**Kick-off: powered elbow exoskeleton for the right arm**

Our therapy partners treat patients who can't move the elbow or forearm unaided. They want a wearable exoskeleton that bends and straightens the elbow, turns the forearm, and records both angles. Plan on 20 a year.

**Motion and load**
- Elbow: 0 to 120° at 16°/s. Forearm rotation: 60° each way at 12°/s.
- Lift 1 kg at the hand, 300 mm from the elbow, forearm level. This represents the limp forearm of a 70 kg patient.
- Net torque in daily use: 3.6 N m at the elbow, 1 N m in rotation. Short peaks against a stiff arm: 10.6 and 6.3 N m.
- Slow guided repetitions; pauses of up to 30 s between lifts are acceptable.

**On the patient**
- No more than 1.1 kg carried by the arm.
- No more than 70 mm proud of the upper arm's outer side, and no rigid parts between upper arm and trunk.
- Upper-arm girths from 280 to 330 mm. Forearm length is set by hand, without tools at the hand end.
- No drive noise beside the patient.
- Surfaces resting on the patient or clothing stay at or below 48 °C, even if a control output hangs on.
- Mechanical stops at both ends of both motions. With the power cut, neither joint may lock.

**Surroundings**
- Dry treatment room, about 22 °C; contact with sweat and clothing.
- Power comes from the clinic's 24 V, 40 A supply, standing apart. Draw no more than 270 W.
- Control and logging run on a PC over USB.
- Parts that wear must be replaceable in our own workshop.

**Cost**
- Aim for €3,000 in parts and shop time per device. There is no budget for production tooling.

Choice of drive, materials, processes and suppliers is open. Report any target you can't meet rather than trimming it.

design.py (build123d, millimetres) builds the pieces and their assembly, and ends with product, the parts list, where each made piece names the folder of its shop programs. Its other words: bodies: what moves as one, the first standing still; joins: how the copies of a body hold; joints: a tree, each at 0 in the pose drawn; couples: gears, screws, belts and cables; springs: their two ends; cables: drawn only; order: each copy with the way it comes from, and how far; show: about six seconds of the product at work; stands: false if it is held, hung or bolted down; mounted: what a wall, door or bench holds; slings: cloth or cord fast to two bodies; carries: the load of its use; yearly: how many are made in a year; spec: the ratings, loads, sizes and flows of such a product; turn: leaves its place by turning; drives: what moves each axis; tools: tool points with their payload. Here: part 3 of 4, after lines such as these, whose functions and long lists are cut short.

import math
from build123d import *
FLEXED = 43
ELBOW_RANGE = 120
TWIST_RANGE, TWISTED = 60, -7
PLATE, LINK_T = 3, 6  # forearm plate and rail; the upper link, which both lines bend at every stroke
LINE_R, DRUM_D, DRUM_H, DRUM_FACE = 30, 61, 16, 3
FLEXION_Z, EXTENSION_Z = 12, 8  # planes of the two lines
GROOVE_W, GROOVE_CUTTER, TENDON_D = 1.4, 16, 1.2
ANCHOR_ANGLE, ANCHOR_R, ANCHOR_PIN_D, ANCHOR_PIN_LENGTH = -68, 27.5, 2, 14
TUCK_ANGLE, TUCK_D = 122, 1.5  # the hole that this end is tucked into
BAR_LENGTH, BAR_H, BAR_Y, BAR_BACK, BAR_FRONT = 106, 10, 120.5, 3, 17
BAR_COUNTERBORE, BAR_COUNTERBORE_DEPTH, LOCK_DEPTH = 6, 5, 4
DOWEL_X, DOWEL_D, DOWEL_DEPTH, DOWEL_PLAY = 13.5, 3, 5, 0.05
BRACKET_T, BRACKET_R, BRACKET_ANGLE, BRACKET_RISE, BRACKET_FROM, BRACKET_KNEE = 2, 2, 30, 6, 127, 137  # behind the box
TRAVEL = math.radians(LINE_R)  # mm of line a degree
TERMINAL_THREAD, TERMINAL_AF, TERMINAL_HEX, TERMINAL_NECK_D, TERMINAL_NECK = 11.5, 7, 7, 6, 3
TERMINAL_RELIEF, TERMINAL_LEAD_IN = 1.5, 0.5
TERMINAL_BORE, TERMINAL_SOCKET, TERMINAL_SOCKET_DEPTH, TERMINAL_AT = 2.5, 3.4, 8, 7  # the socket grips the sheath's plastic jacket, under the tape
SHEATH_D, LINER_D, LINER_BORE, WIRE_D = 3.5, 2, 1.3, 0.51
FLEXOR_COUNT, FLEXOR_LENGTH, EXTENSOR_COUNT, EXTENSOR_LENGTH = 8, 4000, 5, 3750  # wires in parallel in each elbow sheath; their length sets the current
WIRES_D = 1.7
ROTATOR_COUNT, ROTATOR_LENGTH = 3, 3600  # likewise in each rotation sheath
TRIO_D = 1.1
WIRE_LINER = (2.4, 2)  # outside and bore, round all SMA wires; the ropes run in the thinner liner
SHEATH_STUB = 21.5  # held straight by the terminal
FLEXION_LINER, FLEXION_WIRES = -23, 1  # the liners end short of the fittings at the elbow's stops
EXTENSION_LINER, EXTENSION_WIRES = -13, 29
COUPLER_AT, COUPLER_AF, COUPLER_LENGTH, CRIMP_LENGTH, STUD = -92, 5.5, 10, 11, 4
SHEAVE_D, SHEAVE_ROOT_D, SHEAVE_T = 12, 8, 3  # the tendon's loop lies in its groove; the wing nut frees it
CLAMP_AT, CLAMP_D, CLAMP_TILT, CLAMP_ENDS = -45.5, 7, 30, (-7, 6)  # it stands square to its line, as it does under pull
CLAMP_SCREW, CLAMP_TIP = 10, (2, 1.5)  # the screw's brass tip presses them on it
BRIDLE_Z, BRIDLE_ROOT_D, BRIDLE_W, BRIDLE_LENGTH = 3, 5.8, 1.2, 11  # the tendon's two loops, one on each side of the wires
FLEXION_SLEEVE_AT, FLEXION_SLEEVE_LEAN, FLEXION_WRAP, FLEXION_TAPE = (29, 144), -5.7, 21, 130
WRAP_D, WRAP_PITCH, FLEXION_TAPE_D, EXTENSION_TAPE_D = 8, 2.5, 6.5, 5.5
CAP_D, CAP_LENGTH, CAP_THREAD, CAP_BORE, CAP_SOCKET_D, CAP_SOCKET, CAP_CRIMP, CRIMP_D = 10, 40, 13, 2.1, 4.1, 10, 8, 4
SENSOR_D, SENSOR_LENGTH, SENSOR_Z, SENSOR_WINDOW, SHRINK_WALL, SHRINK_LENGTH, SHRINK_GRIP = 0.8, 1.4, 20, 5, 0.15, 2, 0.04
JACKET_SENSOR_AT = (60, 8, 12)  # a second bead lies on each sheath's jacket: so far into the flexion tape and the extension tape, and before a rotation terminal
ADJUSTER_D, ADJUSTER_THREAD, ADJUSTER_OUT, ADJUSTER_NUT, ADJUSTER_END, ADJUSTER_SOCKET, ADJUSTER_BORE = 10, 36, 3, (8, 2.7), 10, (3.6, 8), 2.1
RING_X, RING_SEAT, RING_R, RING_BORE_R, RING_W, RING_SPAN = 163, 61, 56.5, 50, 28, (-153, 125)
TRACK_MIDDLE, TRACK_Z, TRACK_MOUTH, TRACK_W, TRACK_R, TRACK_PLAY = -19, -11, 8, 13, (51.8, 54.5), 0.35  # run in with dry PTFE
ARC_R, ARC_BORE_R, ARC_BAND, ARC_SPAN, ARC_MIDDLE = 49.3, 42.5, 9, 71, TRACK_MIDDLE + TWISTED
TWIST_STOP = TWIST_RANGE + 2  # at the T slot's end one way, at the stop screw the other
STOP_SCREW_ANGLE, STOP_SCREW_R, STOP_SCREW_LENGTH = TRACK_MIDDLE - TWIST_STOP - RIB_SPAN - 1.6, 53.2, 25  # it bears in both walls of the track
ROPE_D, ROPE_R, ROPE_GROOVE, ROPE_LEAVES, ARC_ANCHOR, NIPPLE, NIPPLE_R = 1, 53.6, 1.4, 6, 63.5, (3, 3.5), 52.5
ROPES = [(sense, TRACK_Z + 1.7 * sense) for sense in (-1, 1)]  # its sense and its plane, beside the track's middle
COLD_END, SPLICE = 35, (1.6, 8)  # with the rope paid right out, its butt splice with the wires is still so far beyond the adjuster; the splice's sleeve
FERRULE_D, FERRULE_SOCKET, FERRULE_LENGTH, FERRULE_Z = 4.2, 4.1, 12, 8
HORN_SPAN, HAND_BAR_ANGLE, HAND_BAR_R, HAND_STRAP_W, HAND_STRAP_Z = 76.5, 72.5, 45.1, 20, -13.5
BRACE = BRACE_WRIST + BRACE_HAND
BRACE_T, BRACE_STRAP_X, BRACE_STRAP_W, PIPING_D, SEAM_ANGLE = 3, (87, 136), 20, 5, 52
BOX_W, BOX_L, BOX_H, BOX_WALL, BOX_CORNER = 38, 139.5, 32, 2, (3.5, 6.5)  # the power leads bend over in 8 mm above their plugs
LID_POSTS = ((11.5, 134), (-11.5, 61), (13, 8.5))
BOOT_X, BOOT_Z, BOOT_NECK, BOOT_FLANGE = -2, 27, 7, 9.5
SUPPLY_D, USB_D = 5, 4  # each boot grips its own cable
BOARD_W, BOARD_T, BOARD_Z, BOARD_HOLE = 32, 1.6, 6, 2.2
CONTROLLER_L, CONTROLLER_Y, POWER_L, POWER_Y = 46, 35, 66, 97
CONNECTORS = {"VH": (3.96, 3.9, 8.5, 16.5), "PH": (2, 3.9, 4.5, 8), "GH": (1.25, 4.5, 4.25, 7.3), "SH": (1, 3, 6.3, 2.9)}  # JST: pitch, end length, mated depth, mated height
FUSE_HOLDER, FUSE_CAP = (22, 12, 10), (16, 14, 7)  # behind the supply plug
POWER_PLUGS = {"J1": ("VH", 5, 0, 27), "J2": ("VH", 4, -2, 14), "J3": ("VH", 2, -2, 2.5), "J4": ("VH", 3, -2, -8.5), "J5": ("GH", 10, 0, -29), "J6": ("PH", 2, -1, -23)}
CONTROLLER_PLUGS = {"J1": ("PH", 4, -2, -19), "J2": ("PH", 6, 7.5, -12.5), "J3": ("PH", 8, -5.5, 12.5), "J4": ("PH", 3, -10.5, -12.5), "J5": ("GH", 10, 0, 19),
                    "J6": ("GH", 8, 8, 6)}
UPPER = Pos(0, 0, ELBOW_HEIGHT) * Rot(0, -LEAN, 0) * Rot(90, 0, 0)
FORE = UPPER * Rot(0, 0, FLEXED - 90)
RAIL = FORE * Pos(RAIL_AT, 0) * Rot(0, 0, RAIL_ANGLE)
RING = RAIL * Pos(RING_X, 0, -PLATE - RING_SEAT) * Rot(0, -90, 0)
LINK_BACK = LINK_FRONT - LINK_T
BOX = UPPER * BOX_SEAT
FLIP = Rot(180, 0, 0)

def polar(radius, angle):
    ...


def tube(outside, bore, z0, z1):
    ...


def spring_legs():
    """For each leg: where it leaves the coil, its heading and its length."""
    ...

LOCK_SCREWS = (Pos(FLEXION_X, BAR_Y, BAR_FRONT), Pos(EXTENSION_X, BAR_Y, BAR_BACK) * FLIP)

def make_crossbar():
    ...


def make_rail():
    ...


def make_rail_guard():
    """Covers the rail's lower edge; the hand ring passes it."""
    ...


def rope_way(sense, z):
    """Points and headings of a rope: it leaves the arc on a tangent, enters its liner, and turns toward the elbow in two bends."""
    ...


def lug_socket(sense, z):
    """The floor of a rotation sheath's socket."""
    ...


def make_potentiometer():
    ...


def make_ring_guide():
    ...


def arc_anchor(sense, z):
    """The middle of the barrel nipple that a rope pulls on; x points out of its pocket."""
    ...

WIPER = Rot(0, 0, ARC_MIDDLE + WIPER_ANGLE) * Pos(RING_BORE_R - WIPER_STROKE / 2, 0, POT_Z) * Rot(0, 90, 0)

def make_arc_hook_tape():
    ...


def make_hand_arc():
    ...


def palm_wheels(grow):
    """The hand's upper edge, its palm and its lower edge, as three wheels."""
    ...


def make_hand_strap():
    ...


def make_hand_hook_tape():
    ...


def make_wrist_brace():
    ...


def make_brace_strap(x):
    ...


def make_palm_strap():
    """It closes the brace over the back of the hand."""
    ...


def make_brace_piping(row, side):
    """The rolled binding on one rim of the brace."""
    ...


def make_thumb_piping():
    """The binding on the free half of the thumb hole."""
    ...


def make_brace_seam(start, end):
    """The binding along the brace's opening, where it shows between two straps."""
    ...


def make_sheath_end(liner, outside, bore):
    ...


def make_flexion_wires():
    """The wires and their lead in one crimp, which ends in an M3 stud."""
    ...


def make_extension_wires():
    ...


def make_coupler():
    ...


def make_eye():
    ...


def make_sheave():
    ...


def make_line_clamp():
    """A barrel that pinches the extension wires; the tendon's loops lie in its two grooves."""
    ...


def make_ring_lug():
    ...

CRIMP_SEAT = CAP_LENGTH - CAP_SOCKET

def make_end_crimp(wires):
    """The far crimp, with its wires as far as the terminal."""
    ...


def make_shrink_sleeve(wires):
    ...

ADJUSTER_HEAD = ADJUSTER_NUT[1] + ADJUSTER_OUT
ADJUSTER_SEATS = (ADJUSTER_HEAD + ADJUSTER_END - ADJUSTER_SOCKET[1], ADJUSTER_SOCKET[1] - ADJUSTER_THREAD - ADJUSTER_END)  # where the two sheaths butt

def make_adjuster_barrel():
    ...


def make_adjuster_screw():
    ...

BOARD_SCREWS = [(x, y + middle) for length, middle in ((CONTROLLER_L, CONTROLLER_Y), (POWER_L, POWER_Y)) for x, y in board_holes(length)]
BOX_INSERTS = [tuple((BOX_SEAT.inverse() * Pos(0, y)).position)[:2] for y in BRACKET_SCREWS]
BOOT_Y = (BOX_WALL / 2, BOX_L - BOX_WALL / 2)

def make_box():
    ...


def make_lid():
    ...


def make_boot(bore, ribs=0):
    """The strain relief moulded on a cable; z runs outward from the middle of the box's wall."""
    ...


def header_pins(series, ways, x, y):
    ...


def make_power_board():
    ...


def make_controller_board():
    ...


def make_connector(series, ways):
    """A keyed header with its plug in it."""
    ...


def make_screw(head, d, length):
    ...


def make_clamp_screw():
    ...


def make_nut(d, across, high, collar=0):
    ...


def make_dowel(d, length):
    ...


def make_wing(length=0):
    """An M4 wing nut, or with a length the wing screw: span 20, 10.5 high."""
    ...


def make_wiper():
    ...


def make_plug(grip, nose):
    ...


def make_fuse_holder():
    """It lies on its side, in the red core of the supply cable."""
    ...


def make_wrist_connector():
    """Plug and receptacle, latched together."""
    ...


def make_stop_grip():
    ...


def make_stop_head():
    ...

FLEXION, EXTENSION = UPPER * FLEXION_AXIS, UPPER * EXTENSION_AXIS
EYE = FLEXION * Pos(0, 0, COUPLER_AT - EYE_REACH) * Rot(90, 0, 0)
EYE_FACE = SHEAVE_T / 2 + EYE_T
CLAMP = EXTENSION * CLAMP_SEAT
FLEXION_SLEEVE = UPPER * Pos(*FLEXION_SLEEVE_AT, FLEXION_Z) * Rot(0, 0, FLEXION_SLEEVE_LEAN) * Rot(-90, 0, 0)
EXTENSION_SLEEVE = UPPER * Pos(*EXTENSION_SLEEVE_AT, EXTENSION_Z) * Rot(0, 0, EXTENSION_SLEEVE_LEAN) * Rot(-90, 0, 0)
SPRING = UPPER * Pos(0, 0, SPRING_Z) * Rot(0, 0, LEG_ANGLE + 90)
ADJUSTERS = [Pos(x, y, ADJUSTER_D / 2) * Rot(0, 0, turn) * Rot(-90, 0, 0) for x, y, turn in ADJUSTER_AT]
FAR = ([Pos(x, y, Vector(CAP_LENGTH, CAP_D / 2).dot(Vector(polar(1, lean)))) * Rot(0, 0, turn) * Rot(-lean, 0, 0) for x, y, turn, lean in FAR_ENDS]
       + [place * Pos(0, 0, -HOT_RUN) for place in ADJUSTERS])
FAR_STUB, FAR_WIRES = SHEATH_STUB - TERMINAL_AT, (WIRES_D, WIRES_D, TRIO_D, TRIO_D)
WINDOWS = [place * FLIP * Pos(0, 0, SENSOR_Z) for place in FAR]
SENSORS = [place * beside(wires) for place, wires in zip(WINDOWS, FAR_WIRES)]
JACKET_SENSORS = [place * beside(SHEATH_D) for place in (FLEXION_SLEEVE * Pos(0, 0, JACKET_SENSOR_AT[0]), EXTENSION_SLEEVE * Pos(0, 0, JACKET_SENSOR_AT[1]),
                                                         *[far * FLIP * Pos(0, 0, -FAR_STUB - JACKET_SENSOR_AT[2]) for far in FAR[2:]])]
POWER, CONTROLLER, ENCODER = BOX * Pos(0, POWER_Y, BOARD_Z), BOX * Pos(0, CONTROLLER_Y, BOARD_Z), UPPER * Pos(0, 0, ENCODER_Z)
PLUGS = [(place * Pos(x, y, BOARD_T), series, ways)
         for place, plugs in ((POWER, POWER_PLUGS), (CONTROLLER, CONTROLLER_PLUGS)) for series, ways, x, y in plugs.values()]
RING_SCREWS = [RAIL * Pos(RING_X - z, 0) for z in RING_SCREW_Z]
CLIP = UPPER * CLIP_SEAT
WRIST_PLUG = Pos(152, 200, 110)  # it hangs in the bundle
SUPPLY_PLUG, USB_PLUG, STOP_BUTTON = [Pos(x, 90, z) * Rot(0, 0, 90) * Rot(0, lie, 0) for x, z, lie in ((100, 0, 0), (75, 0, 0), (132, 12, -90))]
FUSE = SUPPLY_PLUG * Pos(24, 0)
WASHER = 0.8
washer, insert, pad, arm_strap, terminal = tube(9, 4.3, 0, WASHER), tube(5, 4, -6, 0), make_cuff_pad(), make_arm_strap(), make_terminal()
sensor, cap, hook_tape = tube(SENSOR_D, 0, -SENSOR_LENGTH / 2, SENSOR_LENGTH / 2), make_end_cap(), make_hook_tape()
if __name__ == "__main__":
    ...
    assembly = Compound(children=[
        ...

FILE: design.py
        *[UPPER * Pos(x, BAR_Y, BAR_BACK - DOWEL_DEPTH) * make_dowel(DOWEL_D, 2 * DOWEL_DEPTH) for x in (-DOWEL_X, DOWEL_X)],  # Dowel
        UPPER * make_crossbar(),  # Crossbar-1
        UPPER * Pos(0, BAR_Y, BAR_FRONT - BAR_COUNTERBORE_DEPTH) * make_screw("cap", 3, 35),  # Crossbar screw-1
        UPPER * Pos(0, BAR_Y, LINK_BACK) * FLIP * tube(7, 3.2, 0, 0.5),  # Crossbar washer-1
        UPPER * Pos(0, BAR_Y, LINK_BACK - 0.5) * FLIP * make_nut(3, 5.5, 2.4, 2.1),  # Crossbar nut-1
        *[line * Pos(0, 0, TERMINAL_AT) * terminal for line in (FLEXION, EXTENSION)],  # Terminal
        *[place * terminal for place in FAR],  # Terminal
        *[UPPER * place * Pos(0, 0, 0.5) * make_screw("set", 2.5, 3) for place in LOCK_SCREWS],  # Lock screw
        CLIP * Rot(0, 0, 90) * make_ring_lug(),  # Ring lug-1
        CLIP * Pos(0, 0, 0.7) * make_screw("button", 3, 6),  # Button screw-1
        FLEXION * make_sheath_end(FLEXION_LINER, *WIRE_LINER),  # Flexion sheath end-1
        FLEXION * make_flexion_wires(),  # Flexion wires-1
        FLEXION * Pos(0, 0, COUPLER_AT) * make_coupler(),  # Coupler-1
        FLEXION * Pos(0, 0, COUPLER_AT) * make_eye(),  # Eye-1
        EYE * Pos(0, 0, -SHEAVE_T / 2) * make_sheave(),  # Eye sheave-1
        EYE * Pos(0, 0, -EYE_FACE) * FLIP * make_screw("button", 4, 12),  # Eye screw-1
        EYE * Pos(0, 0, EYE_FACE + WASHER) * Rot(0, 0, 105) * make_wing(),  # Wing nut-1
        EXTENSION * make_sheath_end(EXTENSION_LINER, *WIRE_LINER),  # Extension sheath end-1
        EXTENSION * make_extension_wires(),  # Extension wires-1
        CLAMP * make_line_clamp(),  # Line clamp-1
        CLAMP * Pos(0, 0, CLAMP_ENDS[1]) * make_ring_lug(),  # Ring lug-2
        CLAMP * Pos(0, 0, CLAMP_ENDS[1] + 0.7) * make_nut(3, 5.5, 2.4),  # Clamp nut-1
        CLAMP * Pos(0, 0, WIRES_D / 2 + CLAMP_TIP[1] + CLAMP_SCREW) * make_clamp_screw(),  # Clamp screw-1
        *[place * sensor for place in SENSORS],  # Thermistor
        *[place * make_shrink_sleeve(WIRES_D) for place in WINDOWS[:2]],  # Elbow sensor sleeve
        *[place * make_shrink_sleeve(TRIO_D) for place in WINDOWS[2:]],  # Rotation sensor sleeve
        *[place * sensor for place in JACKET_SENSORS],  # Jacket thermistor
        *[place * Pos(0, 0, -TERMINAL_AT) * make_sheath_end(TERMINAL_AT - TERMINAL_THREAD, *WIRE_LINER) for place in FAR[:2]],  # Far sheath end
        *[place * Pos(0, 0, -TERMINAL_AT) * make_sheath_end(TERMINAL_AT - TERMINAL_THREAD, *WIRE_LINER) for place in FAR[2:]],  # Rotation far sheath end
        *[place * FLIP * cap for place in FAR],  # End cap
        *[place * FLIP * make_end_crimp(WIRES_D) for place in FAR[:2]],  # End crimp
        *[place * FLIP * make_end_crimp(TRIO_D) for place in FAR[2:]],  # Rotation end crimp
        *[place * make_adjuster_barrel() for place in ADJUSTERS],  # Adjuster barrel
        *[place * make_adjuster_screw() for place in ADJUSTERS],  # Adjuster screw
        *[place * make_nut(5, *ADJUSTER_NUT) for place in ADJUSTERS],  # Adjuster nut
        RAIL * Pos(0, 0, -PLATE) * make_rail(),  # Rail-1
        RAIL * Pos(0, 0, -PLATE - WASHER) * FLIP * make_screw("hex", 4, 14),  # Rail bolt-1
        RAIL * Pos(0, 0, PLATE + WASHER) * Rot(0, 0, -15) * make_wing(),  # Wing nut-2
        RAIL * make_rail_guard(),  # Rail guard-1
        RING * make_ring_guide(),  # Ring guide-1
        *[place * Pos(0, 0, WASHER) * Rot(0, 0, -26) * make_wing(10) for place in RING_SCREWS],  # Wing screw
        RING * make_potentiometer(),  # Potentiometer-1
        WRIST_PLUG * make_wrist_connector(),  # Wrist connector-1
        RING * Pos(*polar(STOP_SCREW_R, STOP_SCREW_ANGLE), -RING_W) * FLIP * make_screw("pan", 2.9, STOP_SCREW_LENGTH),  # Stop screw-1
        *[RING * lug_socket(*place) * tube(FERRULE_D, LINER_BORE, 0, FERRULE_LENGTH) for place in ROPES],  # Rotation sheath end
        RING * make_hand_arc(),  # Hand arc-1
        *[RING * arc_anchor(*place) * tube(NIPPLE[0], 0, -NIPPLE[1] / 2, NIPPLE[1] / 2) for place in ROPES],  # Rotation wire end
        RING * make_arc_hook_tape(),  # Arc hook tape-1
        RING * Pos(0, 0, HAND_STRAP_Z) * make_hand_strap(),  # Hand strap-1
        RING * Pos(*palm_wheels(0)[1][:2], HAND_STRAP_Z) * make_hand_hook_tape(),  # Hand hook tape-1
        RING * WIPER * make_wiper(),  # Wiper-1
        RING * make_wrist_brace(),  # Wrist brace-1
        RING * make_brace_strap(BRACE_STRAP_X[0]),  # Brace forearm strap-1
        RING * make_brace_strap(BRACE_STRAP_X[1]),  # Brace wrist strap-1
        RING * make_palm_strap(),  # Brace palm strap-1
        RING * make_brace_piping(BRACE[0], -1),  # Brace cuff piping-1
        RING * make_brace_piping(BRACE[-1], 1),  # Brace hand piping-1
        RING * make_thumb_piping(),  # Brace thumb piping-1
        RING * make_brace_seam(*BRACE_STRAP_X),  # Brace seam-1
        RING * make_brace_seam(BRACE_STRAP_X[1], RING_X + 8),  # Brace wrist seam-1
        BOX * make_box(),  # Box-1
        BOX * make_lid(),  # Lid-1
        *[BOX * Pos(x, y) * FLIP * tube(4, 3, -4, 0) for x, y in BOX_INSERTS],  # Insert M3
        BOX * Pos(*BOX_INSERTS[0], -BRACKET_T) * FLIP * make_screw("button", 3, 6),  # Button screw-2
        *[BOX * Pos(x, y) * FLIP * make_screw("pan", 2.2, 9.5) for x, y in LID_POSTS],  # Lid screw
        BOX * Pos(BOOT_X, BOOT_Y[1], BOOT_Z) * Rot(-90, 0, 0) * make_boot(SUPPLY_D),  # Cable boot-1
        BOX * Pos(BOOT_X, BOOT_Y[0], BOOT_Z) * Rot(90, 0, 0) * make_boot(USB_D, 4),  # USB boot-1
        POWER * make_power_board(),  # Power board-1
        CONTROLLER * make_controller_board(),  # Controller board-1
        *[BOX * Pos(x, y, BOARD_Z + BOARD_T) * make_screw("pan", 2.2, 6.5) for x, y in BOARD_SCREWS],  # Board screw
        *[place * make_connector(*kind) for place, *kind in PLUGS if kind == ["VH", 5]],  # Power connector 5-way
        *[place * make_connector(*kind) for place, *kind in PLUGS if kind == ["VH", 4]],  # Power connector 4-way
        *[place * make_connector(*kind) for place, *kind in PLUGS if kind == ["VH", 3]],  # Power connector 3-way
        *[place * make_connector(*kind) for place, *kind in PLUGS if kind == ["VH", 2]],  # Power connector 2-way
        *[place * make_connector(*kind) for place, *kind in PLUGS if kind == ["PH", 8]],  # Signal connector 8-way
        *[place * make_connector(*kind) for place, *kind in PLUGS if kind == ["PH", 6]],  # Signal connector 6-way
        *[place * make_connector(*kind) for place, *kind in PLUGS if kind == ["PH", 4]],  # Signal connector 4-way
        *[place * make_connector(*kind) for place, *kind in PLUGS if kind == ["PH", 3]],  # Signal connector 3-way
        *[place * make_connector(*kind) for place, *kind in PLUGS if kind == ["PH", 2]],  # Signal connector 2-way
        *[place * make_connector(*kind) for place, *kind in PLUGS if kind == ["GH", 10]],  # Latching connector 10-way
        *[place * make_connector(*kind) for place, *kind in PLUGS if kind == ["GH", 8]],  # Latching connector 8-way
        FUSE * make_fuse_holder(),  # Supply fuse-1
        SUPPLY_PLUG * make_plug((16, 15.5, 8), (7, 13.5, 6.5)),  # Supply plug-1
        USB_PLUG * make_plug((42, 18, 9), (12, 12, 4.5)),  # USB plug-1
        STOP_BUTTON * make_stop_grip(),  # Stop button grip-1
        STOP_BUTTON * make_stop_head(),  # Stop button head-1
    ])


# ---- The product

AL, HARD_AL, NYLON = "aluminium 6061-T6", "aluminium 7075-T6", "PA12"
RED, WHITE, AMBER = "#d42a24 plastic", "#f4f3ee plastic", "#c98f0c plastic"
WIRE_RATED, WIRE_PEAK, WIRE_COLD, WIRE_HOT = 35.6, 118, 14, 90  # newtons a wire: for long life, at most, and to stretch it cold; its degrees C
FLEXOR_PULL, EXTENSOR_PULL, ROTATOR_PULL = FLEXOR_COUNT * WIRE_RATED, EXTENSOR_COUNT * WIRE_RATED, ROTATOR_COUNT * WIRE_RATED
SHEATH_LOSS, TRACK_FRICTION, SPRING_TORQUE = 1.28, 0.2, 0.35  # a sheath's friction factor; the hand arc's friction; N m of the return spring at full flexion
ELBOW_RATED, ELBOW_PEAK = round((FLEXOR_PULL / SHEATH_LOSS - EXTENSOR_COUNT * WIRE_COLD * SHEATH_LOSS) * LINE_R / 1000 - SPRING_TORQUE, 1), 10.6
TWIST_RATED, TWIST_PEAK = round((ROTATOR_PULL / SHEATH_LOSS - ROTATOR_COUNT * WIRE_COLD * SHEATH_LOSS) * (1 - TRACK_FRICTION) * ROPE_R / 1000, 2), 6.3
FLEXOR = f"SMA Bowden actuator, {FLEXOR_COUNT} NiTi wires {WIRE_D} x {FLEXOR_LENGTH}, PTFE liner, 24 V 11 A, {FLEXOR_PULL:.0f} N"
EXTENSOR = f"SMA Bowden actuator, {EXTENSOR_COUNT} NiTi wires {WIRE_D} x {EXTENSOR_LENGTH}, PTFE liner, 24 V 7.4 A, {EXTENSOR_PULL:.0f} N"
ROTATOR = (f"SMA Bowden actuator, {ROTATOR_COUNT} NiTi wires {WIRE_D} x {ROTATOR_LENGTH} butt-spliced to a cold end of {ROPE_D} mm bronze rope 7 x 19, PTFE liner, "
           f"24 V 4.7 A, {ROTATOR_PULL:.0f} N")
STOP_NAME = "hand-held stop button, latching mushroom 24 mm, twist release, 1 NC, 24 V 1 A, on a lead"
BRACE_NAME, BUCKLE_NAME = "wrist brace, right hand, with three straps", "side-release buckle 25 mm with a ladder lock, acetal, black"
BEAD_NAME = "NTC thermistor 10 k, B 3435, glass bead 0.8 x 1.4, with insulated leads"
ADJUSTER_NAME = "in-line Bowden adjuster M5 with lock nut, 25 mm of travel, for 3.5 mm sheath"


def made(name, material, finish, **more):
    return {name: {"folder": name.lower().replace(" ", "_"), "material": material, "finish": finish, **more}}


def unit(name, material, finish, **more):
    return {"bought": name, "material": material, "finish": finish, **more}


def thread(male, d, pitch, z0, z1):
    return [{"male": male, "d": d, "pitch": pitch, "from": [0, 0, z0], "to": [0, 0, z1]}]


def copies(name, *numbers):
    return [f"{name}-{n}" for n in numbers]


def spot(place, *point):
    return [round(v, 3) for v in (place * Pos(*point or (0, 0, 0))).position]


def way(place, *direction):
    return [round(v, 4) for v in (Vector(spot(place, *[1000 * v for v in direction])) - Vector(spot(place))).normalized()]


def put(names, place=None, direction=(0, 0, 1), travel=40):
    names = [names] if isinstance(names, str) else names
    return {"put": names, "from": way(place, *direction), "travel": travel} if place else {"put": names}


def moves(names, place, *legs):
    return {**put(names), "path": [[round(Vector(leg).length * v, 3) for v in way(place, *leg)] for leg in legs]}


def group(name, place, direction, travel, *steps):
    return [{"group": name, "steps": list(steps)}, put("@" + name, place, direction, travel)]


def threaded(name):
    return {"put": [name], "in_place": "threaded"}


# ---- Cable ways

def on(body, place, *points):
    """Points of a cable: x, y, z, and its heading where that is fixed."""
    return [[body, spot(place, *p[:3]), way(place, *p[3:]) if p[3:] else None] for p in points]


def cable(d, finish, *parts):
    points = [list(p) for part in parts for p in part]
    for k, point in enumerate(points):
        here, before, after = (Vector(points[min(max(n, 0), len(points) - 1)][1]) for n in (k, k - 1, k + 1))
        legs = [leg.normalized() for leg in (here - before, after - here) if leg.length]
        point[2] = point[2] or [round(v, 4) for v in sum(legs, Vector()).normalized()]
    return {"d": d, "finish": finish, "through": points}


def along(points, length):
    """The points of a cable up to a length, and those from there on."""
    for k, (a, b) in enumerate(zip(points, points[1:])):
        start, leg = Vector(a[1]), Vector(b[1]) - Vector(a[1])
        if length < leg.length:
            t, ends = length / leg.length, [Vector(p[2]) * leg.length for p in (a, b)]
            at = start + leg * t * t * (3 - 2 * t) + ends[0] * t * (1 - t) ** 2 + ends[1] * t * t * (t - 1)
            heading = (leg * 6 * t * (1 - t) + ends[0] * (1 - t) * (1 - 3 * t) + ends[1] * t * (3 * t - 2)).normalized()
            cut = [[a[0], [round(v, 3) for v in at], [round(v, 4) for v in heading]]]
            return points[:k + 1] + cut, cut + points[k + 1:]
        length -= leg.length


def back(points):
    return [[body, at, heading and [-v for v in heading]] for body, at, heading in reversed(points)]


def arm(place, *points):
    return on("upper arm", place, *points)


def trunk(dx, dy, first=0, last=None):
    """The loose bundle that runs behind the shoulder and hangs in front of the wearer."""
    return arm(Pos(dx, dy), *TRUNK[first:last])


def to_plug(place, x, z):
    """From the hanging bundle down to what lies on the floor."""
    return arm(Pos(place.position.X, place.position.Y), (0, x, z, 0, -1, 0))


def far_sheath(k):
    return arm(FAR[k], (0, 0, FAR_STUB, *REAR))


def to_far_end(k, dx, dy):
    """Down the bundle; then beside an elbow sheath, or along the floor, clear of the hand's sweep."""
    down = trunk(dx, dy, 0, -2) if k < 2 else trunk(dx, dy) + arm(Pos(dx, dy), (50, 172, 12), (-120, 155, 8))
    return down + (arm(FAR[k], (dx / 4, -12, 25, *REAR)) if k < 2 else arm(FAR[k], (dx / 4 - 2, -11, 55, *REAR)))


def far_lead(k):
    """Into the end cap's mouth, to the crimp."""
    return arm(FAR[k], (0, -18, -CAP_LENGTH - 2, *REAR), (0, -9, -CAP_LENGTH - 11, 0, 1, 0), (0, 0, -CAP_LENGTH - 2, *FRONT), (0, 0, -CRIMP_SEAT - CAP_CRIMP, *FRONT))


def window_mouth(k):
    return arm(WINDOWS[k], (0, CAP_D / 2 + 1, -1.9, 0, -1, 0))


def to_bead(place, *before):
    return arm(place, *before, (0, 0, -SENSOR_LENGTH / 2, *FRONT))


def round_drum(angles, sense, z):
    """A tendon on the drum, down to the anchor pin."""
    return (arm(UPPER, *[(*polar(LINE_R, a), z, *polar(sense, a + 90), 0) for a in angles])
            + on("forearm", FORE, (*polar(ANCHOR_R + 1.5, ANCHOR_ANGLE), z, *polar(sense, ANCHOR_ANGLE + 90), 0)))


def in_lug(sense, z):
    """From a sheath's socket through both bends, and on to the arc."""
    return on("forearm", RING * lug_socket(sense, z), (0, 0, 0, *REAR)) + on("forearm", RING, *[(*point, *-heading) for point, heading in reversed(rope_way(sense, z))])


def rope(sense, z):
    """From its sheath, through the ring's wall and along the hand arc's groove to its nipple."""
    leaves, anchor = TRACK_MIDDLE - sense * ROPE_LEAVES, ARC_MIDDLE - sense * ARC_ANCHOR
    return in_lug(sense, z) + on("hand", RING, *[(*polar(ROPE_R, a), z, *polar(-sense, a + 90), 0) for a in ((leaves + anchor) / 2, anchor)])


def hot_run(k):
    """A rotation sheath beyond its adjuster."""
    return arm(ADJUSTERS[k], (0, 0, ADJUSTER_SEATS[1], *REAR)) + far_sheath(2 + k)


def in_sheath(k):
    """The rope, the sleeve of its butt splice and the SMA wires, which begin only beyond the adjuster, away from the wearer."""
    cold, rest = along(hot_run(k), COLD_END + math.radians(TWIST_STOP + ROPES[k][0] * TWISTED) * ROPE_R)
    sleeve, hot = along(rest, SPLICE[1])
    return [cable(ROPE_D, "bronze", back(rotation_sheath(k) + cold), rope(*ROPES[k])), cable(SPLICE[0], "steel", sleeve), cable(TRIO_D, "nickel", hot, far_crimp(2 + k))]


def under_forearm(k):
    """Along the rail's back, then under the forearm and down in one wide bend."""
    return on("forearm", RAIL, (BUNDLE_X, -1 - 4 * k, -8, -1, -0.2, -0.04), (BUNDLE_X - 42 + 3 * k, -26 - 3 * k, -14, -0.65, -0.74, -0.17),
              (BUNDLE_X - 58 + 4 * k, -76, -26, 0.05, -0.97, -0.25))


def up_to_wrist():
    """The loop that hangs between the wrist connector and the forearm, and lets the elbow bend."""
    return arm(WRIST_PLUG, (0, 0, -12, *REAR)) + arm(Pos(), (132, 135, 30, -0.3, -1, 0), (104, 60, 105)) + back(under_forearm(1))

def rotation_sheath(k):
    """Two wide bends: down from beside the rail, and out along the floor to the adjuster."""
    down = under_forearm(0) if k else on("forearm", RAIL, (BUNDLE_X, -37, -23, -1, 0, 0), (BUNDLE_X - 55, -92, -36, -0.05, -0.97, -0.25))
    return on("forearm", RING * lug_socket(*ROPES[k]), (0, 0, FERRULE_LENGTH, *FRONT)) + down + arm(ADJUSTERS[k], *[(0, 0, ADJUSTER_SEATS[0] + z, *REAR) for z in (ADJUSTER_END, 0)])


def far_crimp(k):
    return arm(FAR[k], (0, 0, -CAP_THREAD, *REAR))


def tie(body, place, width, height):
    """A cable tie round what runs along x."""
    return cable(1, WHITE, on(body, place, (0, 0, -height / 2, 0, 1, 0), (0, width / 2, 0, *FRONT), (0, 0, height / 2, 0, -1, 0), (0, -width / 2, 0, *REAR),
                              (0, -0.5, -height / 2, 0, 1, 0)))


def spiral(points):
    """The ridge of a spiral wrap between two points of a sheath."""
    start, end = (Vector(point[1]) for point in points)
    place, quarters, r = Location(Plane(start, z_dir=end - start)), int(4 * (end - start).length / WRAP_PITCH), WRAP_D / 2
    return cable(1, WRAP, arm(place, *[(*polar(r, 90 * k), k * WRAP_PITCH / 4, *polar(2 * math.pi * r, 90 * k + 90), WRAP_PITCH) for k in range(1, quarters)]))


def over_shoulder(dx):
    return arm(Pos(dx, 0), (-104, -9, 628), (-112, 15, 617), (-117, 45, 604))


def out_of_plug(plug, heading):
    """Up out of a plug of the power board, and over in a bend of three diameters."""
    _, _, x, y = POWER_PLUGS[plug]
    return arm(BOX * Pos(x, POWER_Y + y), (0, 0, PLUG_TOP, *FRONT), (*polar(LEAD_BEND, heading), LEAD_Z, *polar(1, heading), 0))


def by_the_notch(x, z):
    return arm(BOX, (x, BOX_L - 10, z, 0, 1, 0), (x, BOX_L, z, 0, 1, 0)) + over_shoulder(x + 15)


def from_plug(plug, x):
    """From a plug of the power board, out by the notch in the box's top."""
    return out_of_plug(plug, 130) + by_the_notch(x, LEAD_Z)


def from_signal_plug(place, plug, x, z):
    """From a signal plug, over the power board's plugs and out by the same notch."""
    x0, y0 = plug[2:]
    rising = arm(place * Pos(x0, y0, -BOARD_Z), (0, 0, SIGNAL_TOP, *FRONT), (1.5 if x0 < 0 else -3, 9, z - 1, 0, 1, 0.15))
    return rising + arm(BOX, *[(-5, 64, z)] * (place is CONTROLLER), (x, 100, z, 0, 1, 0)) + by_the_notch(x, z)


def out_of_slot(x, z):
    return arm(BOX, (x, 10, z + 7, 0, -1, -0.9), (x, 0, z - 2, 0, -1, -0.9))


def down_the_box(plug, x, z):
    return out_of_plug(plug, -45) + arm(BOX, (x, 75, LEAD_Z, 0, -1, 0), (x, 30, z + 18)) + out_of_slot(x, z)


def from_controller(plug, x, z):
    _, _, x0, y0 = CONTROLLER_PLUGS[plug]
    return arm(BOX, (x0, CONTROLLER_Y + y0, SIGNAL_TOP, *FRONT), (x, CONTROLLER_Y + y0 - 4.5, SIGNAL_TOP + 4.5, 0, -1, 0)) + out_of_slot(x, z)


def behind_link(y):
    """Behind the saddle, where neither cuff can reach."""
    return arm(UPPER, (21.5, y + 6, -7), (12, y, LINK_BACK - 2.5, -1, 0, 0))


TRUNK = ((-117, 120, 578), (-75, 185, 542), (-7, 225, 491), (74, 230, 453), (141, 215, 419), (161, 208, 383), (167, 205, 345), (165, 205, 265), (162, 205, 213),
         (152, 203, 120), (128, 188, 55))
FRONT, REAR = (0, 0, 1), (0, 0, -1)
BUNDLE_X, WRIST_FORK = 84, (55.5, -7, 34)
FLEXION_LEAD, EXTENSION_LEAD = (37, 129, -3, 1, -0.5, -0.4), (-38, 124, -2, 0.4, -0.8, -0.5)  # where each drops behind the crossbar
FAR_TAPE = (179, 200, 240, *REAR), (179, 200, 222, *REAR)
EXTENSION_TAPE = arm(EXTENSION_SLEEVE, (0, 0, 0, *FRONT), (0, 0, JACKET_SENSOR_AT[1] + 2, *FRONT)) + arm(UPPER, (-72, 177.5, 4, -0.53, 0.79, -0.3))
FLEXION_WRAPPED = arm(FLEXION, (0, 0, SHEATH_STUB, 0.25, 0, 1)) + arm(FLEXION_SLEEVE, (0, 0, FLEXION_WRAP, *FRONT))
EXTENSION_WRAPPED = arm(EXTENSION, (0, 0, SHEATH_STUB, *FRONT)) + EXTENSION_TAPE[:1]
BLACK, CLEAR_SLEEVE, SHEATH, WRAP, TENDON = "black rubber", "#d9c9a8 plastic", "#8d8f90 plastic", "#ddd6c4 plastic", "#c9c4b4 fabric"
PLUG_TOP, LEAD_BEND = BOARD_Z + BOARD_T + CONNECTORS["VH"][3], 6.6
LEAD_Z = PLUG_TOP + LEAD_BEND
PLUG_H, LINK_TOP = CONNECTORS["PH"][3], CONNECTORS["GH"][3]
SIGNAL_TOP = BOARD_Z + BOARD_T + PLUG_H
# diameter, finish, plug, place in the notch, place in the bundle
FAR_LEADS = ((2.2, RED, "J2", -9.1, 9, -3), (2, WHITE, "J3", -11.2, 6, -6), (1.4, RED, "J4", -13, 11, 1), (1.4, BLACK, "J4", -14.5, 2, 10))
SPRING_TIPS = [spot(SPRING, *(root + heading * length)) for root, heading, length in spring_legs()]
UPPER_CUFFS = (("Lower cuff-1", 1), ("Upper cuff-1", 2))
POWER_CONNECTORS = [*[f"Power connector {ways}-way-1" for ways in (5, 4, 3, 2)], "Latching connector 10-way-1", "Signal connector 2-way-1"]
CONTROLLER_CONNECTORS = [*[f"Signal connector {ways}-way-1" for ways in (8, 6, 4, 3)], "Latching connector 10-way-2", "Latching connector 8-way-1"]
BRACE_PARTS = ["Wrist brace-1", "Brace forearm strap-1", "Brace wrist strap-1", "Brace palm strap-1", "Brace cuff piping-1", "Brace hand piping-1", "Brace thumb piping-1",
               "Brace seam-1", "Brace wrist seam-1"]
FAR_SHEATH_ENDS = [*copies("Far sheath end", 1, 2), *copies("Rotation far sheath end", 1, 2)]
END_CRIMPS = [*copies("End crimp", 1, 2), *copies("Rotation end crimp", 1, 2)]
SENSOR_SLEEVES = [*copies("Elbow sensor sleeve", 1, 2), *copies("Rotation sensor sleeve", 1, 2)]
RING_GAP = sum(RING_SPAN) / 2 - 180
RING_AXIS = {"at": spot(RING), "axis": way(RING, 0, 0, 1)}

product = {
    "name": "SMA elbow exoskeleton",
    "yearly": 20,
    "pieces": {
        **made("Housing", AL, "aluminium"), **made("Drum", AL, "aluminium"),
        **made("Outer spacer", AL, "aluminium"), **made("Inner spacer", AL, "aluminium"), **made("Shaft", "stainless steel 303", "stainless steel"),
        **made("Return spring", "stainless spring steel 301", "stainless steel", flexible=True),
        **made("Upper link", HARD_AL, "aluminium"), **made("Forearm plate", HARD_AL, "aluminium"), **made("Rail", HARD_AL, "aluminium"),
        **made("Crossbar", AL, "#d4a012 anodised aluminium"), **made("Saddle", AL, "aluminium"), **made("Box bracket", "aluminium 5052-H32", "aluminium"),
        **made("Inner cover", NYLON, WHITE), **made("Box", NYLON, WHITE), **made("Lid", NYLON, WHITE), **made("Rail guard", NYLON, WHITE),
        **made("Lower cuff", NYLON, RED), **made("Upper cuff", NYLON, RED), **made("Forearm cuff", NYLON, WHITE),
        **made("Ring guide", NYLON, "#bfc2c7 plastic"), **made("Hand arc", NYLON, "#a6a7ad plastic"),
        **made("Cuff pad", "foam", "black foam"), **made("Arm strap", "fabric", "black fabric"), **made("Forearm strap", "fabric", "black fabric"),
        **made("Buckle loop", "fabric", "black fabric"), **made("Hand strap", "fabric", "black fabric"),
        **made("Terminal", "brass C360", "brass", threads=thread(True, 5, 0.8, -TERMINAL_THREAD, -TERMINAL_RELIEF)), **made("Coupler", "brass C360", "brass"),
        **made("Line clamp", "stainless steel 303", "stainless steel"),
        **made("End cap", "phenolic laminate", "#7a4a26 plastic", threads=thread(False, 5, 0.8, 0, CAP_THREAD)),
        **made("Power board", "FR4", "green"), **made("Controller board", "FR4", "green"), **made("Encoder board", "FR4", "green"),
        "Flexion sheath end": unit(FLEXOR, "steel", "#e6e2d8 plastic"),
        "Flexion wires": unit(FLEXOR, "nickel-titanium", "steel", flexible=True,
                              threads=thread(True, 3, 0.5, COUPLER_AT + COUPLER_LENGTH - STUD, COUPLER_AT + COUPLER_LENGTH)),
        "Extension sheath end": unit(EXTENSOR, "steel", "#b8702c plastic"),
        "Extension wires": unit(EXTENSOR, "nickel-titanium", "steel", flexible=True),
        "Rotation sheath end": unit(ROTATOR, "steel", "black plastic"),
        "Rotation wire end": unit(ROTATOR, "brass", "brass"),
        "Far sheath end": unit("end of a Bowden sheath 3.5, steel spiral in a plastic jacket, with its PTFE liner 2.4 x 2", "steel", "steel"),
        "Rotation far sheath end": unit("end of a Bowden sheath 3.5, steel spiral in a plastic jacket, with its PTFE liner 2.4 x 2", "steel", "steel"),
        "End crimp": unit("crimp ferrule 4 x 8 for SMA wires and their lead, on the end of a bundle", "brass", "brass"),
        "Rotation end crimp": unit("crimp ferrule 4 x 8 for SMA wires and their lead, on the end of three", "brass", "brass"),
        "Adjuster barrel": unit(ADJUSTER_NAME, "pom", "black plastic", threads=thread(False, 5, 0.8, -ADJUSTER_THREAD, 0)),
        "Adjuster screw": unit(ADJUSTER_NAME, "aluminium", "aluminium", threads=thread(True, 5, 0.8, ADJUSTER_HEAD - ADJUSTER_THREAD, ADJUSTER_HEAD)),
        "Adjuster nut": unit(ADJUSTER_NAME, "aluminium", "aluminium", threads=thread(False, 5, 0.8, 0, ADJUSTER_NUT[1])),
        "Eye": unit("fork end M3, gap 3, holes 4.2", "stainless steel", "stainless steel", threads=thread(True, 3, 0.5, 0, STUD)),
        "Eye sheave": unit("plain cord sheave 12 x 3, bore 4.2, nylon", "nylon", WHITE),
        "Ring lug": unit("bare ring terminal 1.5 mm2, M3", "copper", "tin"),
        "Thermistor": unit(BEAD_NAME, "glass", "black plastic"), "Jacket thermistor": unit(BEAD_NAME, "glass", "black plastic"),
        "Elbow sensor sleeve": unit("FEP shrink sleeve 2.4 to 1.4, 200 C, 2 long", "PTFE", CLEAR_SLEEVE, flexible=True),
        "Rotation sensor sleeve": unit("FEP shrink sleeve 1.9 to 1.2, 200 C, 2 long", "PTFE", CLEAR_SLEEVE, flexible=True),
        "Potentiometer": unit("membrane potentiometer 10 k, 116 x 7", "PET", "black plastic", flexible=True),
        "Wiper": unit("spring plunger 4 x 10.7 with a collar, acetal pin, stroke 2.7, 3 to 8 N", "stainless steel", "stainless steel", grams=0.5),
        "Index pin": unit("nylon dowel pin 2.5 x 8", "nylon", WHITE),
        "Strap hook tape": unit("sew-on hook tape 25 x 128", "fabric", "black fabric", grams=1),
        "Hand hook tape": unit("sew-on hook tape 20 x 50", "fabric", "black fabric", grams=0.4),
        "Arc hook tape": unit("self-adhesive low hook tape 25 x 78", "fabric", "black fabric", grams=0.7),
        "Elbow sleeve": unit("neoprene elbow sleeve, wrap-round, 2 mm", "foam", "#17181a fabric", grams=40),
        "Forearm sleeve": unit("knitted forearm sleeve, 2 mm", "fabric", "#20232b fabric", grams=17),
        "Wrist brace": unit(BRACE_NAME, "fabric", "#1d1e24 fabric", grams=45),
        "Brace forearm strap": unit(BRACE_NAME, "fabric", "#45464a fabric", grams=5), "Brace wrist strap": unit(BRACE_NAME, "fabric", "#45464a fabric", grams=5),
        "Brace palm strap": unit(BRACE_NAME, "fabric", "#45464a fabric", grams=1.5), "Brace wrist seam": unit(BRACE_NAME, "fabric", "#4c4b52 fabric", grams=0.2),
        "Brace cuff piping": unit(BRACE_NAME, "fabric", "#4c4b52 fabric", grams=2), "Brace hand piping": unit(BRACE_NAME, "fabric", "#4c4b52 fabric", grams=2),
        "Brace seam": unit(BRACE_NAME, "fabric", "#4c4b52 fabric", grams=0.3), "Brace thumb piping": unit(BRACE_NAME, "fabric", "#4c4b52 fabric", grams=0.4),
        "Buckle socket": unit(BUCKLE_NAME, "pom", "black plastic", grams=3.2), "Buckle plug": unit(BUCKLE_NAME, "pom", "black plastic", grams=2.8),
        "Cable boot": unit("cable boot 7 mm for a 2 mm wall, on a 5 mm cable", "rubber", "black rubber"),
        "USB boot": unit("cable boot 7 mm for a 2 mm wall, on a 4 mm cable", "rubber", "black rubber"),
        **{f"Power connector {ways}-way": unit(f"JST VH keyed header and plug, {ways} ways, 10 A a way", "nylon", WHITE) for ways in (5, 4, 3, 2)},
        **{f"Signal connector {ways}-way": unit(f"JST PH keyed header and plug, {ways} ways", "nylon", WHITE) for ways in (8, 6, 4, 3, 2)},
        **{f"Latching connector {ways}-way": unit(f"JST GH latching header and plug, {ways} ways", "nylon", WHITE) for ways in (10, 8)},
        "Wrist connector": unit("Molex Micro-Fit 3.0 latching in-line plug and receptacle, 5 ways in one row, 5 A a way", "nylon", WHITE, grams=2.2),
        "Encoder connector": unit("JST SH keyed header and plug, 4 ways", "nylon", WHITE),
        "Supply plug": unit("XT60 plug, 24 V 30 A", "nylon", "yellow plastic"),
        "Supply fuse": unit("in-line holder with a mini blade fuse 20 A, 32 V", "PVC", "black plastic", grams=5),
        "USB plug": unit("type A plug with USB isolator, 5 kV, isolated 5 V 0.2 A, on a 4 mm cable", "ABS", "black plastic", grams=10),
        "Stop button grip": unit(STOP_NAME, "ABS", "yellow plastic", grams=24), "Stop button head": unit(STOP_NAME, "ABS", RED, grams=4),
        "Bearing outer ring": {"bought": "BEARING 698"}, "Bearing inner ring": {"bought": "BEARING 698"},
        "Circlip": unit("bore circlip DIN 472 19 x 1, groove 20 x 1.1", "spring steel", "blackened spring steel", grams=0.8, flexible=True),
        "Magnet": {"bought": "MAGNET 6x2.5"},  # magnetised across its diameter
        "Stop pin": {"bought": "ISO2338 5x10"}, "Dowel": {"bought": "ISO2338 3x10"}, "Anchor pin": {"bought": "ISO2338 2x14"},
        "Drum screw": {"bought": "ISO10642 M3x8"}, "Link screw": {"bought": "ISO10642 M4x10"}, "Cover screw": {"bought": "ISO10642 M3x14"},
        "Axle bolt": {"bought": "ISO4017 M5x12"}, "Axle washer": {"bought": "ISO7089 M5"}, "Washer M4": {"bought": "ISO7089 M4"},
        "Cuff screw": {"bought": "ISO7045 M4x12"}, "Rail screw": {"bought": "ISO7045 M4x12"}, "Rail bolt": {"bought": "ISO4017 M4x14"},
        "Cuff bolt": {"bought": "ISO4017 M4x12"},  # a 7 mm open spanner reaches it under the box, with the device on the arm
        "Insert M4": {"bought": "INSERT M4x6"}, "Insert M3": {"bought": "INSERT M3x4"},
        "Crossbar screw": {"bought": "ISO4762 M3x35"},  # class 12.9, drawn to 3.2 kN, so that the lines don't lift the saddle off the link
        "Crossbar nut": unit("full-height nylon-insert lock nut M3, ISO 7040, class 10", "steel", "zinc steel", threads=thread(False, 3, 0.5, 0, 2.4)),
        "Crossbar washer": {"bought": "ISO7089 M3"}, "Box screw": {"bought": "ISO10642 M3x18"},
        "Box spacer": unit("aluminium round spacer M3 x 6, plain, outside 6", "aluminium", "plain aluminium", grams=0.33),
        "Lock screw": unit("set screw M2.5 x 3 with a nylon tip", "steel", "blackened steel", threads=thread(True, 2.5, 0.45, -3, 0)),
        "Button screw": {"bought": "ISO7380 M3x6", "finish": "zinc steel"},
        "Eye screw": {"bought": "ISO7380 M4x12", "finish": "zinc steel"},
        "Clamp screw": unit("socket head screw M3 x 10 with a soft brass tip", "steel", "zinc steel", threads=thread(True, 3, 0.5, -CLAMP_SCREW, 0)),
        "Clamp nut": {"bought": "ISO4032 M3"},
        "Encoder screw": {"bought": "TAPPING 2.2x6.5"}, "Board screw": {"bought": "TAPPING 2.2x6.5"}, "Lid screw": {"bought": "TAPPING 2.2x9.5"},
        "Stop screw": {"bought": "TAPPING 2.9x25"},
        "Wing nut": unit("wing nut M4, German form, span 20, steel", "mild steel", "zinc steel", grams=2.2, threads=thread(False, 4, 0.7, 0, 4.6)),
        "Wing screw": unit("wing screw M4 x 10, DIN 316, zinc steel", "mild steel", "zinc steel", grams=3.4, threads=thread(True, 4, 0.7, -10, 0)),
    },
    "bodies": {
        "upper arm": [],
        "forearm": ["Shaft-1", "Magnet-1", "Inner spacer-1", "Drum-1", "Anchor pin-1", "Index pin-1", "Forearm plate-1", "Axle washer-1", "Axle bolt-1",
                    "Forearm cuff-1", "Cuff pad-3",
                    "Forearm sleeve-1", "Forearm strap-1", "Buckle loop-1", "Buckle socket-1", "Buckle plug-1", "Rail-1", "Rail bolt-1", "Wing nut-2",
                    "Rail guard-1", "Ring guide-1", "Potentiometer-1", "Stop screw-1", *copies("Bearing inner ring", 1, 2),
                    *copies("Drum screw", 1, 2, 3, 4), *copies("Insert M4", 5, 6, 7, 8), *copies("Washer M4", 5, 6, 7, 8, 9, 10),
                    *copies("Rail screw", 1, 2), *copies("Wing screw", 1, 2), *copies("Rotation sheath end", 1, 2)],
        "hand": ["Hand arc-1", "Wiper-1", "Arc hook tape-1", "Hand strap-1", "Hand hook tape-1", *BRACE_PARTS, *copies("Rotation wire end", 1, 2)],
        "flexion line": ["Flexion wires-1", "Coupler-1", "Eye-1", "Eye sheave-1", "Eye screw-1", "Washer M4-11", "Wing nut-1"],
        "extension line": ["Extension wires-1", "Line clamp-1", "Ring lug-2", "Clamp nut-1", "Clamp screw-1"],
    },
    "joins": [
        *[[f"Stop pin-{n}", "Housing-1", "press"] for n in (1, 2)], ["Magnet-1", "Shaft-1", "glue"], ["Encoder connector-1", "Encoder board-1", "solder"],
        *[[f"Bearing outer ring-{n}", "Housing-1", "press"] for n in (1, 2)], *[[f"Bearing inner ring-{n}", "Shaft-1", "press"] for n in (1, 2)],
        *[[f"Dowel-{n}", "Saddle-1", "press"] for n in (1, 2)],
        # thread locker, on what turns and on what the lines pull at
        ["Axle bolt-1", "Shaft-1", "glue"], *[[f"Drum screw-{n}", "Drum-1", "glue"] for n in (1, 2, 3, 4)],
        *[[f"Link screw-{n}", "Housing-1", "glue"] for n in (1, 2)], *[[name, "Coupler-1", "glue"] for name in ("Flexion wires-1", "Eye-1")],
        ["Wiper-1", "Hand arc-1", "glue"], ["Index pin-1", "Drum-1", "press"],
        # the knurled inserts are melted in
        *[[f"Insert M3-{n}", "Box-1", "press"] for n in (1, 2)],
        *[[f"Insert M4-{2 * k + n}", name, "press"] for k, name in enumerate(("Lower cuff-1", "Upper cuff-1", "Forearm cuff-1", "Ring guide-1")) for n in (1, 2)],
        *[[f"Cuff pad-{n}", name, "glue"] for name, n in (*UPPER_CUFFS, ("Forearm cuff-1", 3))],
        # each strap is sewn into an eye round one bar; at the other, the arm and hand straps close on their hook tape, and the forearm strap locks in its buckle;
        *[[f"Arm strap-{n}", name, "sew"] for name, n in UPPER_CUFFS], ["Forearm strap-1", "Forearm cuff-1", "sew"],
        *[[f"Strap hook tape-{n}", f"Arm strap-{n}", "sew"] for n in (1, 2)], ["Hand strap-1", "Hand arc-1", "tie"], ["Hand hook tape-1", "Hand strap-1", "sew"],
        ["Buckle loop-1", "Forearm cuff-1", "sew"], ["Buckle loop-1", "Buckle socket-1", "sew"],
        ["Arc hook tape-1", "Hand arc-1", "glue"], ["Wrist brace-1", "Arc hook tape-1", "sew"],
        ["Elbow sleeve-1", "Cuff pad-1", "sew"], ["Forearm sleeve-1", "Forearm strap-1", "sew"],
        ["Rail guard-1", "Rail-1", "glue"], ["Potentiometer-1", "Ring guide-1", "glue"],
        # The actuators wear and are changed, so nothing of them is bonded: sheaths are pushed in by hand and can be turned and drawn out, the crimps bear on
        #   their sockets' floors, and the nipples are shut in by the track
        ["Flexion sheath end-1", "Terminal-1", "press"], ["Extension sheath end-1", "Terminal-2", "press"],
        *[[name, f"Terminal-{n}", "press"] for n, name in enumerate(FAR_SHEATH_ENDS, 3)], *[[f"Rotation sheath end-{n}", "Ring guide-1", "press"] for n in (1, 2)],
        # each sleeve is shrunk on over wires and bead
        *[[sleeve, name, "press"] for n, (sleeve, crimp) in enumerate(zip(SENSOR_SLEEVES, END_CRIMPS), 1) for name in (crimp, f"Thermistor-{n}")],
        *[[name, "Power board-1", "solder"] for name in POWER_CONNECTORS], *[[name, "Controller board-1", "solder"] for name in CONTROLLER_CONNECTORS],
    ],
    "joints": [
        {"name": "elbow", "type": "hinge", "on": "upper arm", "moves": "forearm", "at": spot(UPPER), "axis": way(UPPER, 0, 0, 1),
         "range": [-FLEXED, ELBOW_RANGE - FLEXED]},
        {"name": "forearm rotation", "type": "hinge", "on": "forearm", "moves": "hand", **RING_AXIS,
         "range": [-TWIST_RANGE - TWISTED, TWIST_RANGE - TWISTED]},
        # the bare wires hang free and line up with their tendons; near the straight arm the sheave rides on the drum's rim
        {"name": "flexion wires", "type": "slide", "on": "upper arm", "moves": "flexion line", "at": spot(FLEXION), "axis": way(FLEXION, 0, 0, 1),
         "range": [-FLEXED * TRAVEL, (ELBOW_RANGE - FLEXED) * TRAVEL]},
        {"name": "extension wires", "type": "slide", "on": "upper arm", "moves": "extension line", "at": spot(EXTENSION), "axis": way(EXTENSION, 0, 0, 1),
         "range": [(FLEXED - ELBOW_RANGE) * TRAVEL, FLEXED * TRAVEL]},
    ],
    "couples": [{"follows": "flexion wires", "drive": "elbow", "ratio": TRAVEL, "cable": True},
                {"follows": "extension wires", "drive": "elbow", "ratio": -TRAVEL, "cable": True}],
    # Each axis has an opposed pair of actuators, and one of each pair is named
    # The torques are net of the sheaths' friction, the opposed cold wires, the spring at the elbow and the track's friction in rotation.
    "drives": [
        {"joint": "elbow", "by": ["Flexion sheath end-1", "Flexion wires-1"], "rated": ELBOW_RATED, "peak": ELBOW_PEAK, "speed": 16, "brake": False},
        {"joint": "forearm rotation", "by": ["Rotation sheath end-1", "Rotation wire end-1"], "rated": TWIST_RATED, "peak": TWIST_PEAK, "speed": 12, "brake": False},
    ],
    "tools": [{"on": "Hand arc-1", "at": spot(RING, 0, 0, TRACK_Z), "payload_kg": 1}],
    "springs": [{"copy": "Return spring-1", "from": ["upper arm", SPRING_TIPS[0]], "to": ["forearm", SPRING_TIPS[1]]}],
    "slings": [["Elbow sleeve-1", "upper arm", "forearm"]],
    # Rails: 24 V from a 40 A supply (left out), by a 20 A in-line fuse and the supply cable to J1 of the power board, which clamps and damps it; 5 V 0.2 A
    #   from the PC, through the isolator in the USB plug, to J1 of the controller board, which makes 3.3 V for itself and the sensors. Nothing on the arm is earthed.
    # Cut-out: MOSFETs Q5 and Q6 lie ahead of the board's fuses, and a latch holds them on. Whatever the controller or a failed switch does, it drops for the
    #   stop button on power J6, a sheath's jacket over 48 C, an open jacket thermistor, 14 s of full heating at the elbow, or a supply under 19 V.
    #   It is off at power-up and stays off until the operator's start command sends a new edge; the controller reads latch, button and rail.
    # Flexion wires, 11 A: power J2, fuse F1 15 A, MOSFET Q1; 24 V by the flexion lead to the near crimp, back by a far lead.
    # Extension wires, 7.4 A, never with flexion: power J3, fuse F2 10 A, MOSFET Q2; 24 V by the extension lead to the line clamp, back by a far lead.
    # Rotation wires, 4.7 A, one at a time: power J4, fuse F3 7.5 A, MOSFETs Q3 and Q4; 24 V by a lead beside the wrist cable and two ways of the wrist connector
    #   to both ropes' nipples, back by a far lead each.
    # Power leads are thin-wall ETFE wire: two cores of AWG 18 for each pole of the supply, AWG 18 or more for the elbow, AWG 22 or more for rotation.
    # What is bare at the elbow and the hand is all on the 24 V side, and the switched ends lie inside the end caps.
    # Gates, start edge and status: controller J5 to power J5 and its 5 V buffer, with pull-downs. Encoder: controller J2, pin to pin. Potentiometer:
    #   controller J4, by the wrist cable.
    # Thermistors, one on each actuator's wires: controller J3. Only one actuator is heated at any instant, while its opposite is below 48 C, and only up to 90 C.
    # Jacket thermistors, one on each sheath: controller J6 and its comparators, which need no firmware.
    "cables": [
        # the four sheaths; those of the elbow begin in a clear spiral wrap, and polyimide tape binds a thermistor onto each one's jacket
        cable(WRAP_D, WRAP, FLEXION_WRAPPED), spiral(FLEXION_WRAPPED),
        cable(FLEXION_TAPE_D, AMBER, arm(FLEXION_SLEEVE, (0, 0, FLEXION_WRAP, *FRONT), (0, 0, FLEXION_TAPE, *FRONT))),
        cable(SHEATH_D, SHEATH, FLEXION_WRAPPED, arm(FLEXION_SLEEVE, (0, 0, FLEXION_TAPE, *FRONT)),
              arm(Pos(), (-22, -12, 655), (-24, 6, 750), (10, 92, 805), (60, 180, 730), (99, 200, 616), (113, 200, 572), (137, 200, 491), (158, 200, 418),
                  (172, 198, 357), (178, 200, 280), FAR_TAPE[0])),
        cable(EXTENSION_TAPE_D, AMBER, arm(Pos(), *FAR_TAPE)),
        cable(SHEATH_D, BLACK, arm(Pos(), FAR_TAPE[1], (180, 192, 115)), far_sheath(0)),
        cable(WRAP_D, WRAP, EXTENSION_WRAPPED), spiral(EXTENSION_WRAPPED),
        cable(EXTENSION_TAPE_D, "#9a5526 plastic", EXTENSION_TAPE),
        cable(SHEATH_D, SHEATH, EXTENSION_WRAPPED, EXTENSION_TAPE[1:], arm(UPPER, (-83, 198, -9, -0.33, 0.72, -0.61), (-86, 214, -32, 0.07, 0.42, -0.9)),
              arm(Pos(), (-92, 102, 556, 0.62, 0.78, 0), (50, 204, 486, 0.78, 0.33, -0.53), (158, 218, 290, 0.08, -0.08, -1), (162, 197, 115)), far_sheath(1)),
        *[cable(SHEATH_D, BLACK, run(k)) for k in (0, 1) for run in (rotation_sheath, hot_run)],
        *[cable(LINER_D, WHITE, in_lug(*place)[:-1]) for place in ROPES],
        *[cable(EXTENSION_TAPE_D, AMBER, arm(place, (0, 0, FAR_STUB + 2, *FRONT), (0, 0, FAR_STUB + 2 * JACKET_SENSOR_AT[2] - 2, *FRONT))) for place in FAR[2:]],
        # the tendons on the drum, the extension wires' loose tail, and the rotation ropes and wires
        cable(TENDON_D, TENDON, on("flexion line", EYE, (0, -SHEAVE_ROOT_D / 2, 0, 0, -1, 0)), round_drum((-30, -60, -90), -1, FLEXION_Z)),
        cable(TENDON_D, TENDON, on("extension line", CLAMP, (0, -BRIDLE_LENGTH, 0, 0, -1, 0)), round_drum((190,), 1, EXTENSION_Z)),
        *[cable(TENDON_D, TENDON, on("extension line", CLAMP, (0, -BRIDLE_ROOT_D / 2, z), (0, -BRIDLE_LENGTH, 0))) for z in (-BRIDLE_Z, BRIDLE_Z)],
        cable(TENDON_D, TENDON, on("forearm", FORE, *[(*polar(LINE_R, a), EXTENSION_Z, *polar(1, a + 90), 0) for a in (*range(ANCHOR_ANGLE, TUCK_ANGLE - 20, 30), TUCK_ANGLE)])),
        cable(0.7, "steel", on("extension line", CLAMP, (0, -CLAMP_D / 2, 0, 0, -1, 0)),
              on("extension line", UPPER, (-42, 68, 8), (-57, 67, 8), (-69, 62.5, 8), (-77.5, 57.5, 8))),
        *in_sheath(0), *in_sheath(1),
        *[cable(WIRES_D, "nickel", arm(FAR[k], (0, 0, FAR_STUB, *REAR)), far_crimp(k)) for k in (0, 1)],
        # supply, with a core for each way of its plug; USB; the stop button
        *[cable(1.6, finish, arm(BOX, (x, POWER_Y + POWER_PLUGS["J1"][3], PLUG_TOP, *FRONT), (0.8 * x, BOX_L - 11, PLUG_TOP + 4.8, -x / 14, 1, 0),
                                 (BOOT_X + x / 8, BOX_L - 2, BOOT_Z, 0, 1, 0)))
          for (x, _), finish in zip(header_pins(*POWER_PLUGS["J1"]), (RED, RED, None, BLACK, BLACK)) if finish],
        cable(SUPPLY_D, BLACK, arm(BOX, (BOOT_X, BOX_L - 3, BOOT_Z, 0, 1, 0), (BOOT_X, BOOT_Y[1] + 10, BOOT_Z, 0, 1, 0)),
              arm(Pos(), (-96, -4, 651), (-111, 32, 641), (-122, 50, 611), (-126, 80, 588)), trunk(-6, 0), arm(FUSE, (FUSE_HOLDER[0], 0, 4, -1, 0, 0))),
        cable(SUPPLY_D, BLACK, arm(FUSE, (0, 0, 4, -1, 0, 0)), arm(SUPPLY_PLUG, (16, 0, 4, -1, 0, 0))),
        cable(2.4, WHITE, arm(BOX, (BOOT_X, CONTROLLER_Y + CONTROLLER_PLUGS["J1"][3], SIGNAL_TOP, *FRONT), (BOOT_X, 3, BOOT_Z, 0, -1, 0))),

        cable(USB_D, "#3b3b3e rubber", arm(BOX, (BOOT_X, 3, BOOT_Z, 0, -1, 0), (BOOT_X, BOOT_Y[0] - 10, BOOT_Z, 0, -1, 0),
                                           (10, -22, 27, 1, -0.1, 0), (25, -16, 27), (33, 2, 27), (30, 30, 26), (22.5, 68, 25), (21.3, 95, 24), (22, 118, 20)),
              arm(Pos(), (-59, -3, 626), (-70, 30, 626), (-85, 110, 600)), trunk(1, -5, 1), to_plug(USB_PLUG, 42, 4.5)),
        cable(2.4, BLACK, from_signal_plug(POWER, POWER_PLUGS["J6"], -11.5, 26), trunk(-2, 6), to_plug(STOP_BUTTON, 0, 12)),
        # far leads, and the thermistors' leads beside them
        *[cable(d, finish, from_plug(plug, x), to_far_end(k, dx, dy), far_lead(k)) for k, (d, finish, plug, x, dx, dy) in enumerate(FAR_LEADS)],
        *[cable(1.2, CLEAR_SLEEVE, from_signal_plug(CONTROLLER, CONTROLLER_PLUGS["J3"], -9 - 1.3 * k, 28.5), to_far_end(k, 3 + 1.2 * k, 2), window_mouth(k)) for k in range(4)],
        *[cable(0.3, CLEAR_SLEEVE, window_mouth(k), to_bead(SENSORS[k], (0, 1.2, -1.9, 0, -1, 0))) for k in range(4)],
        # the jacket thermistors' leads: two leave the box below and run up under the wraps, two go down the bundle
        cable(0.8, CLEAR_SLEEVE, from_controller("J6", 8.6, 8), arm(UPPER, (27, 137, 1), (29, 143, 7)),
              to_bead(JACKET_SENSORS[0], (0, 0, 8 - JACKET_SENSOR_AT[0], *FRONT))),
        cable(0.8, CLEAR_SLEEVE, from_controller("J6", 5.2, 8), behind_link(134), arm(UPPER, (-12, 134, LINK_BACK - 2.5, -1, 0, 0), (-30, 135, -8), (-48, 138, 2)),
              to_bead(JACKET_SENSORS[1], (0, 0, -2 - JACKET_SENSOR_AT[1], *FRONT))),
        *[cable(0.8, CLEAR_SLEEVE, from_signal_plug(CONTROLLER, CONTROLLER_PLUGS["J6"], -12.2 - k, 28.5), to_far_end(k, 1 - k, 4)[:-1],
                to_bead(JACKET_SENSORS[k], (0, 0, -JACKET_SENSOR_AT[2], *FRONT))) for k in (2, 3)],
        # leads to the elbow, with slack for the lines' travel
        cable(1.8, WHITE, down_the_box("J2", 9, 6), arm(UPPER, (24, 133, -3), FLEXION_LEAD)),
        cable(1.8, "#4a4038 rubber", arm(UPPER, FLEXION_LEAD, (45, 121, -9), (46, 110, -9), (41, 104, 0), (31, 94, 11)),
              on("flexion line", FLEXION, (0, 1.5, COUPLER_AT + COUPLER_LENGTH + CRIMP_LENGTH - 2, 0, -0.2, -1))),
        cable(2, AMBER, down_the_box("J3", 6.5, 6), behind_link(132), arm(UPPER, (-12, 132, LINK_BACK - 2.5, -1, 0, 0), (-21, 135, -9), (-15, 139, 3), (-10, 134, 12)),
              arm(CLIP, (-6, 0, 1.8, -1, 0, 0), (-11, 0, 1.8, -1, 0, 0)), arm(UPPER, (-37, 129, 7), EXTENSION_LEAD)),
        cable(2, CLEAR_SLEEVE, arm(UPPER, EXTENSION_LEAD, (-29, 115, -5), (-18, 108, -3), (-16, 98, 3), (-26, 97, 9)),
              on("extension line", CLAMP, (0, 11, CLAMP_ENDS[1] + 1.8, 0, -1, 0), (0, 7, CLAMP_ENDS[1] + 1.8, 0, -1, 0))),
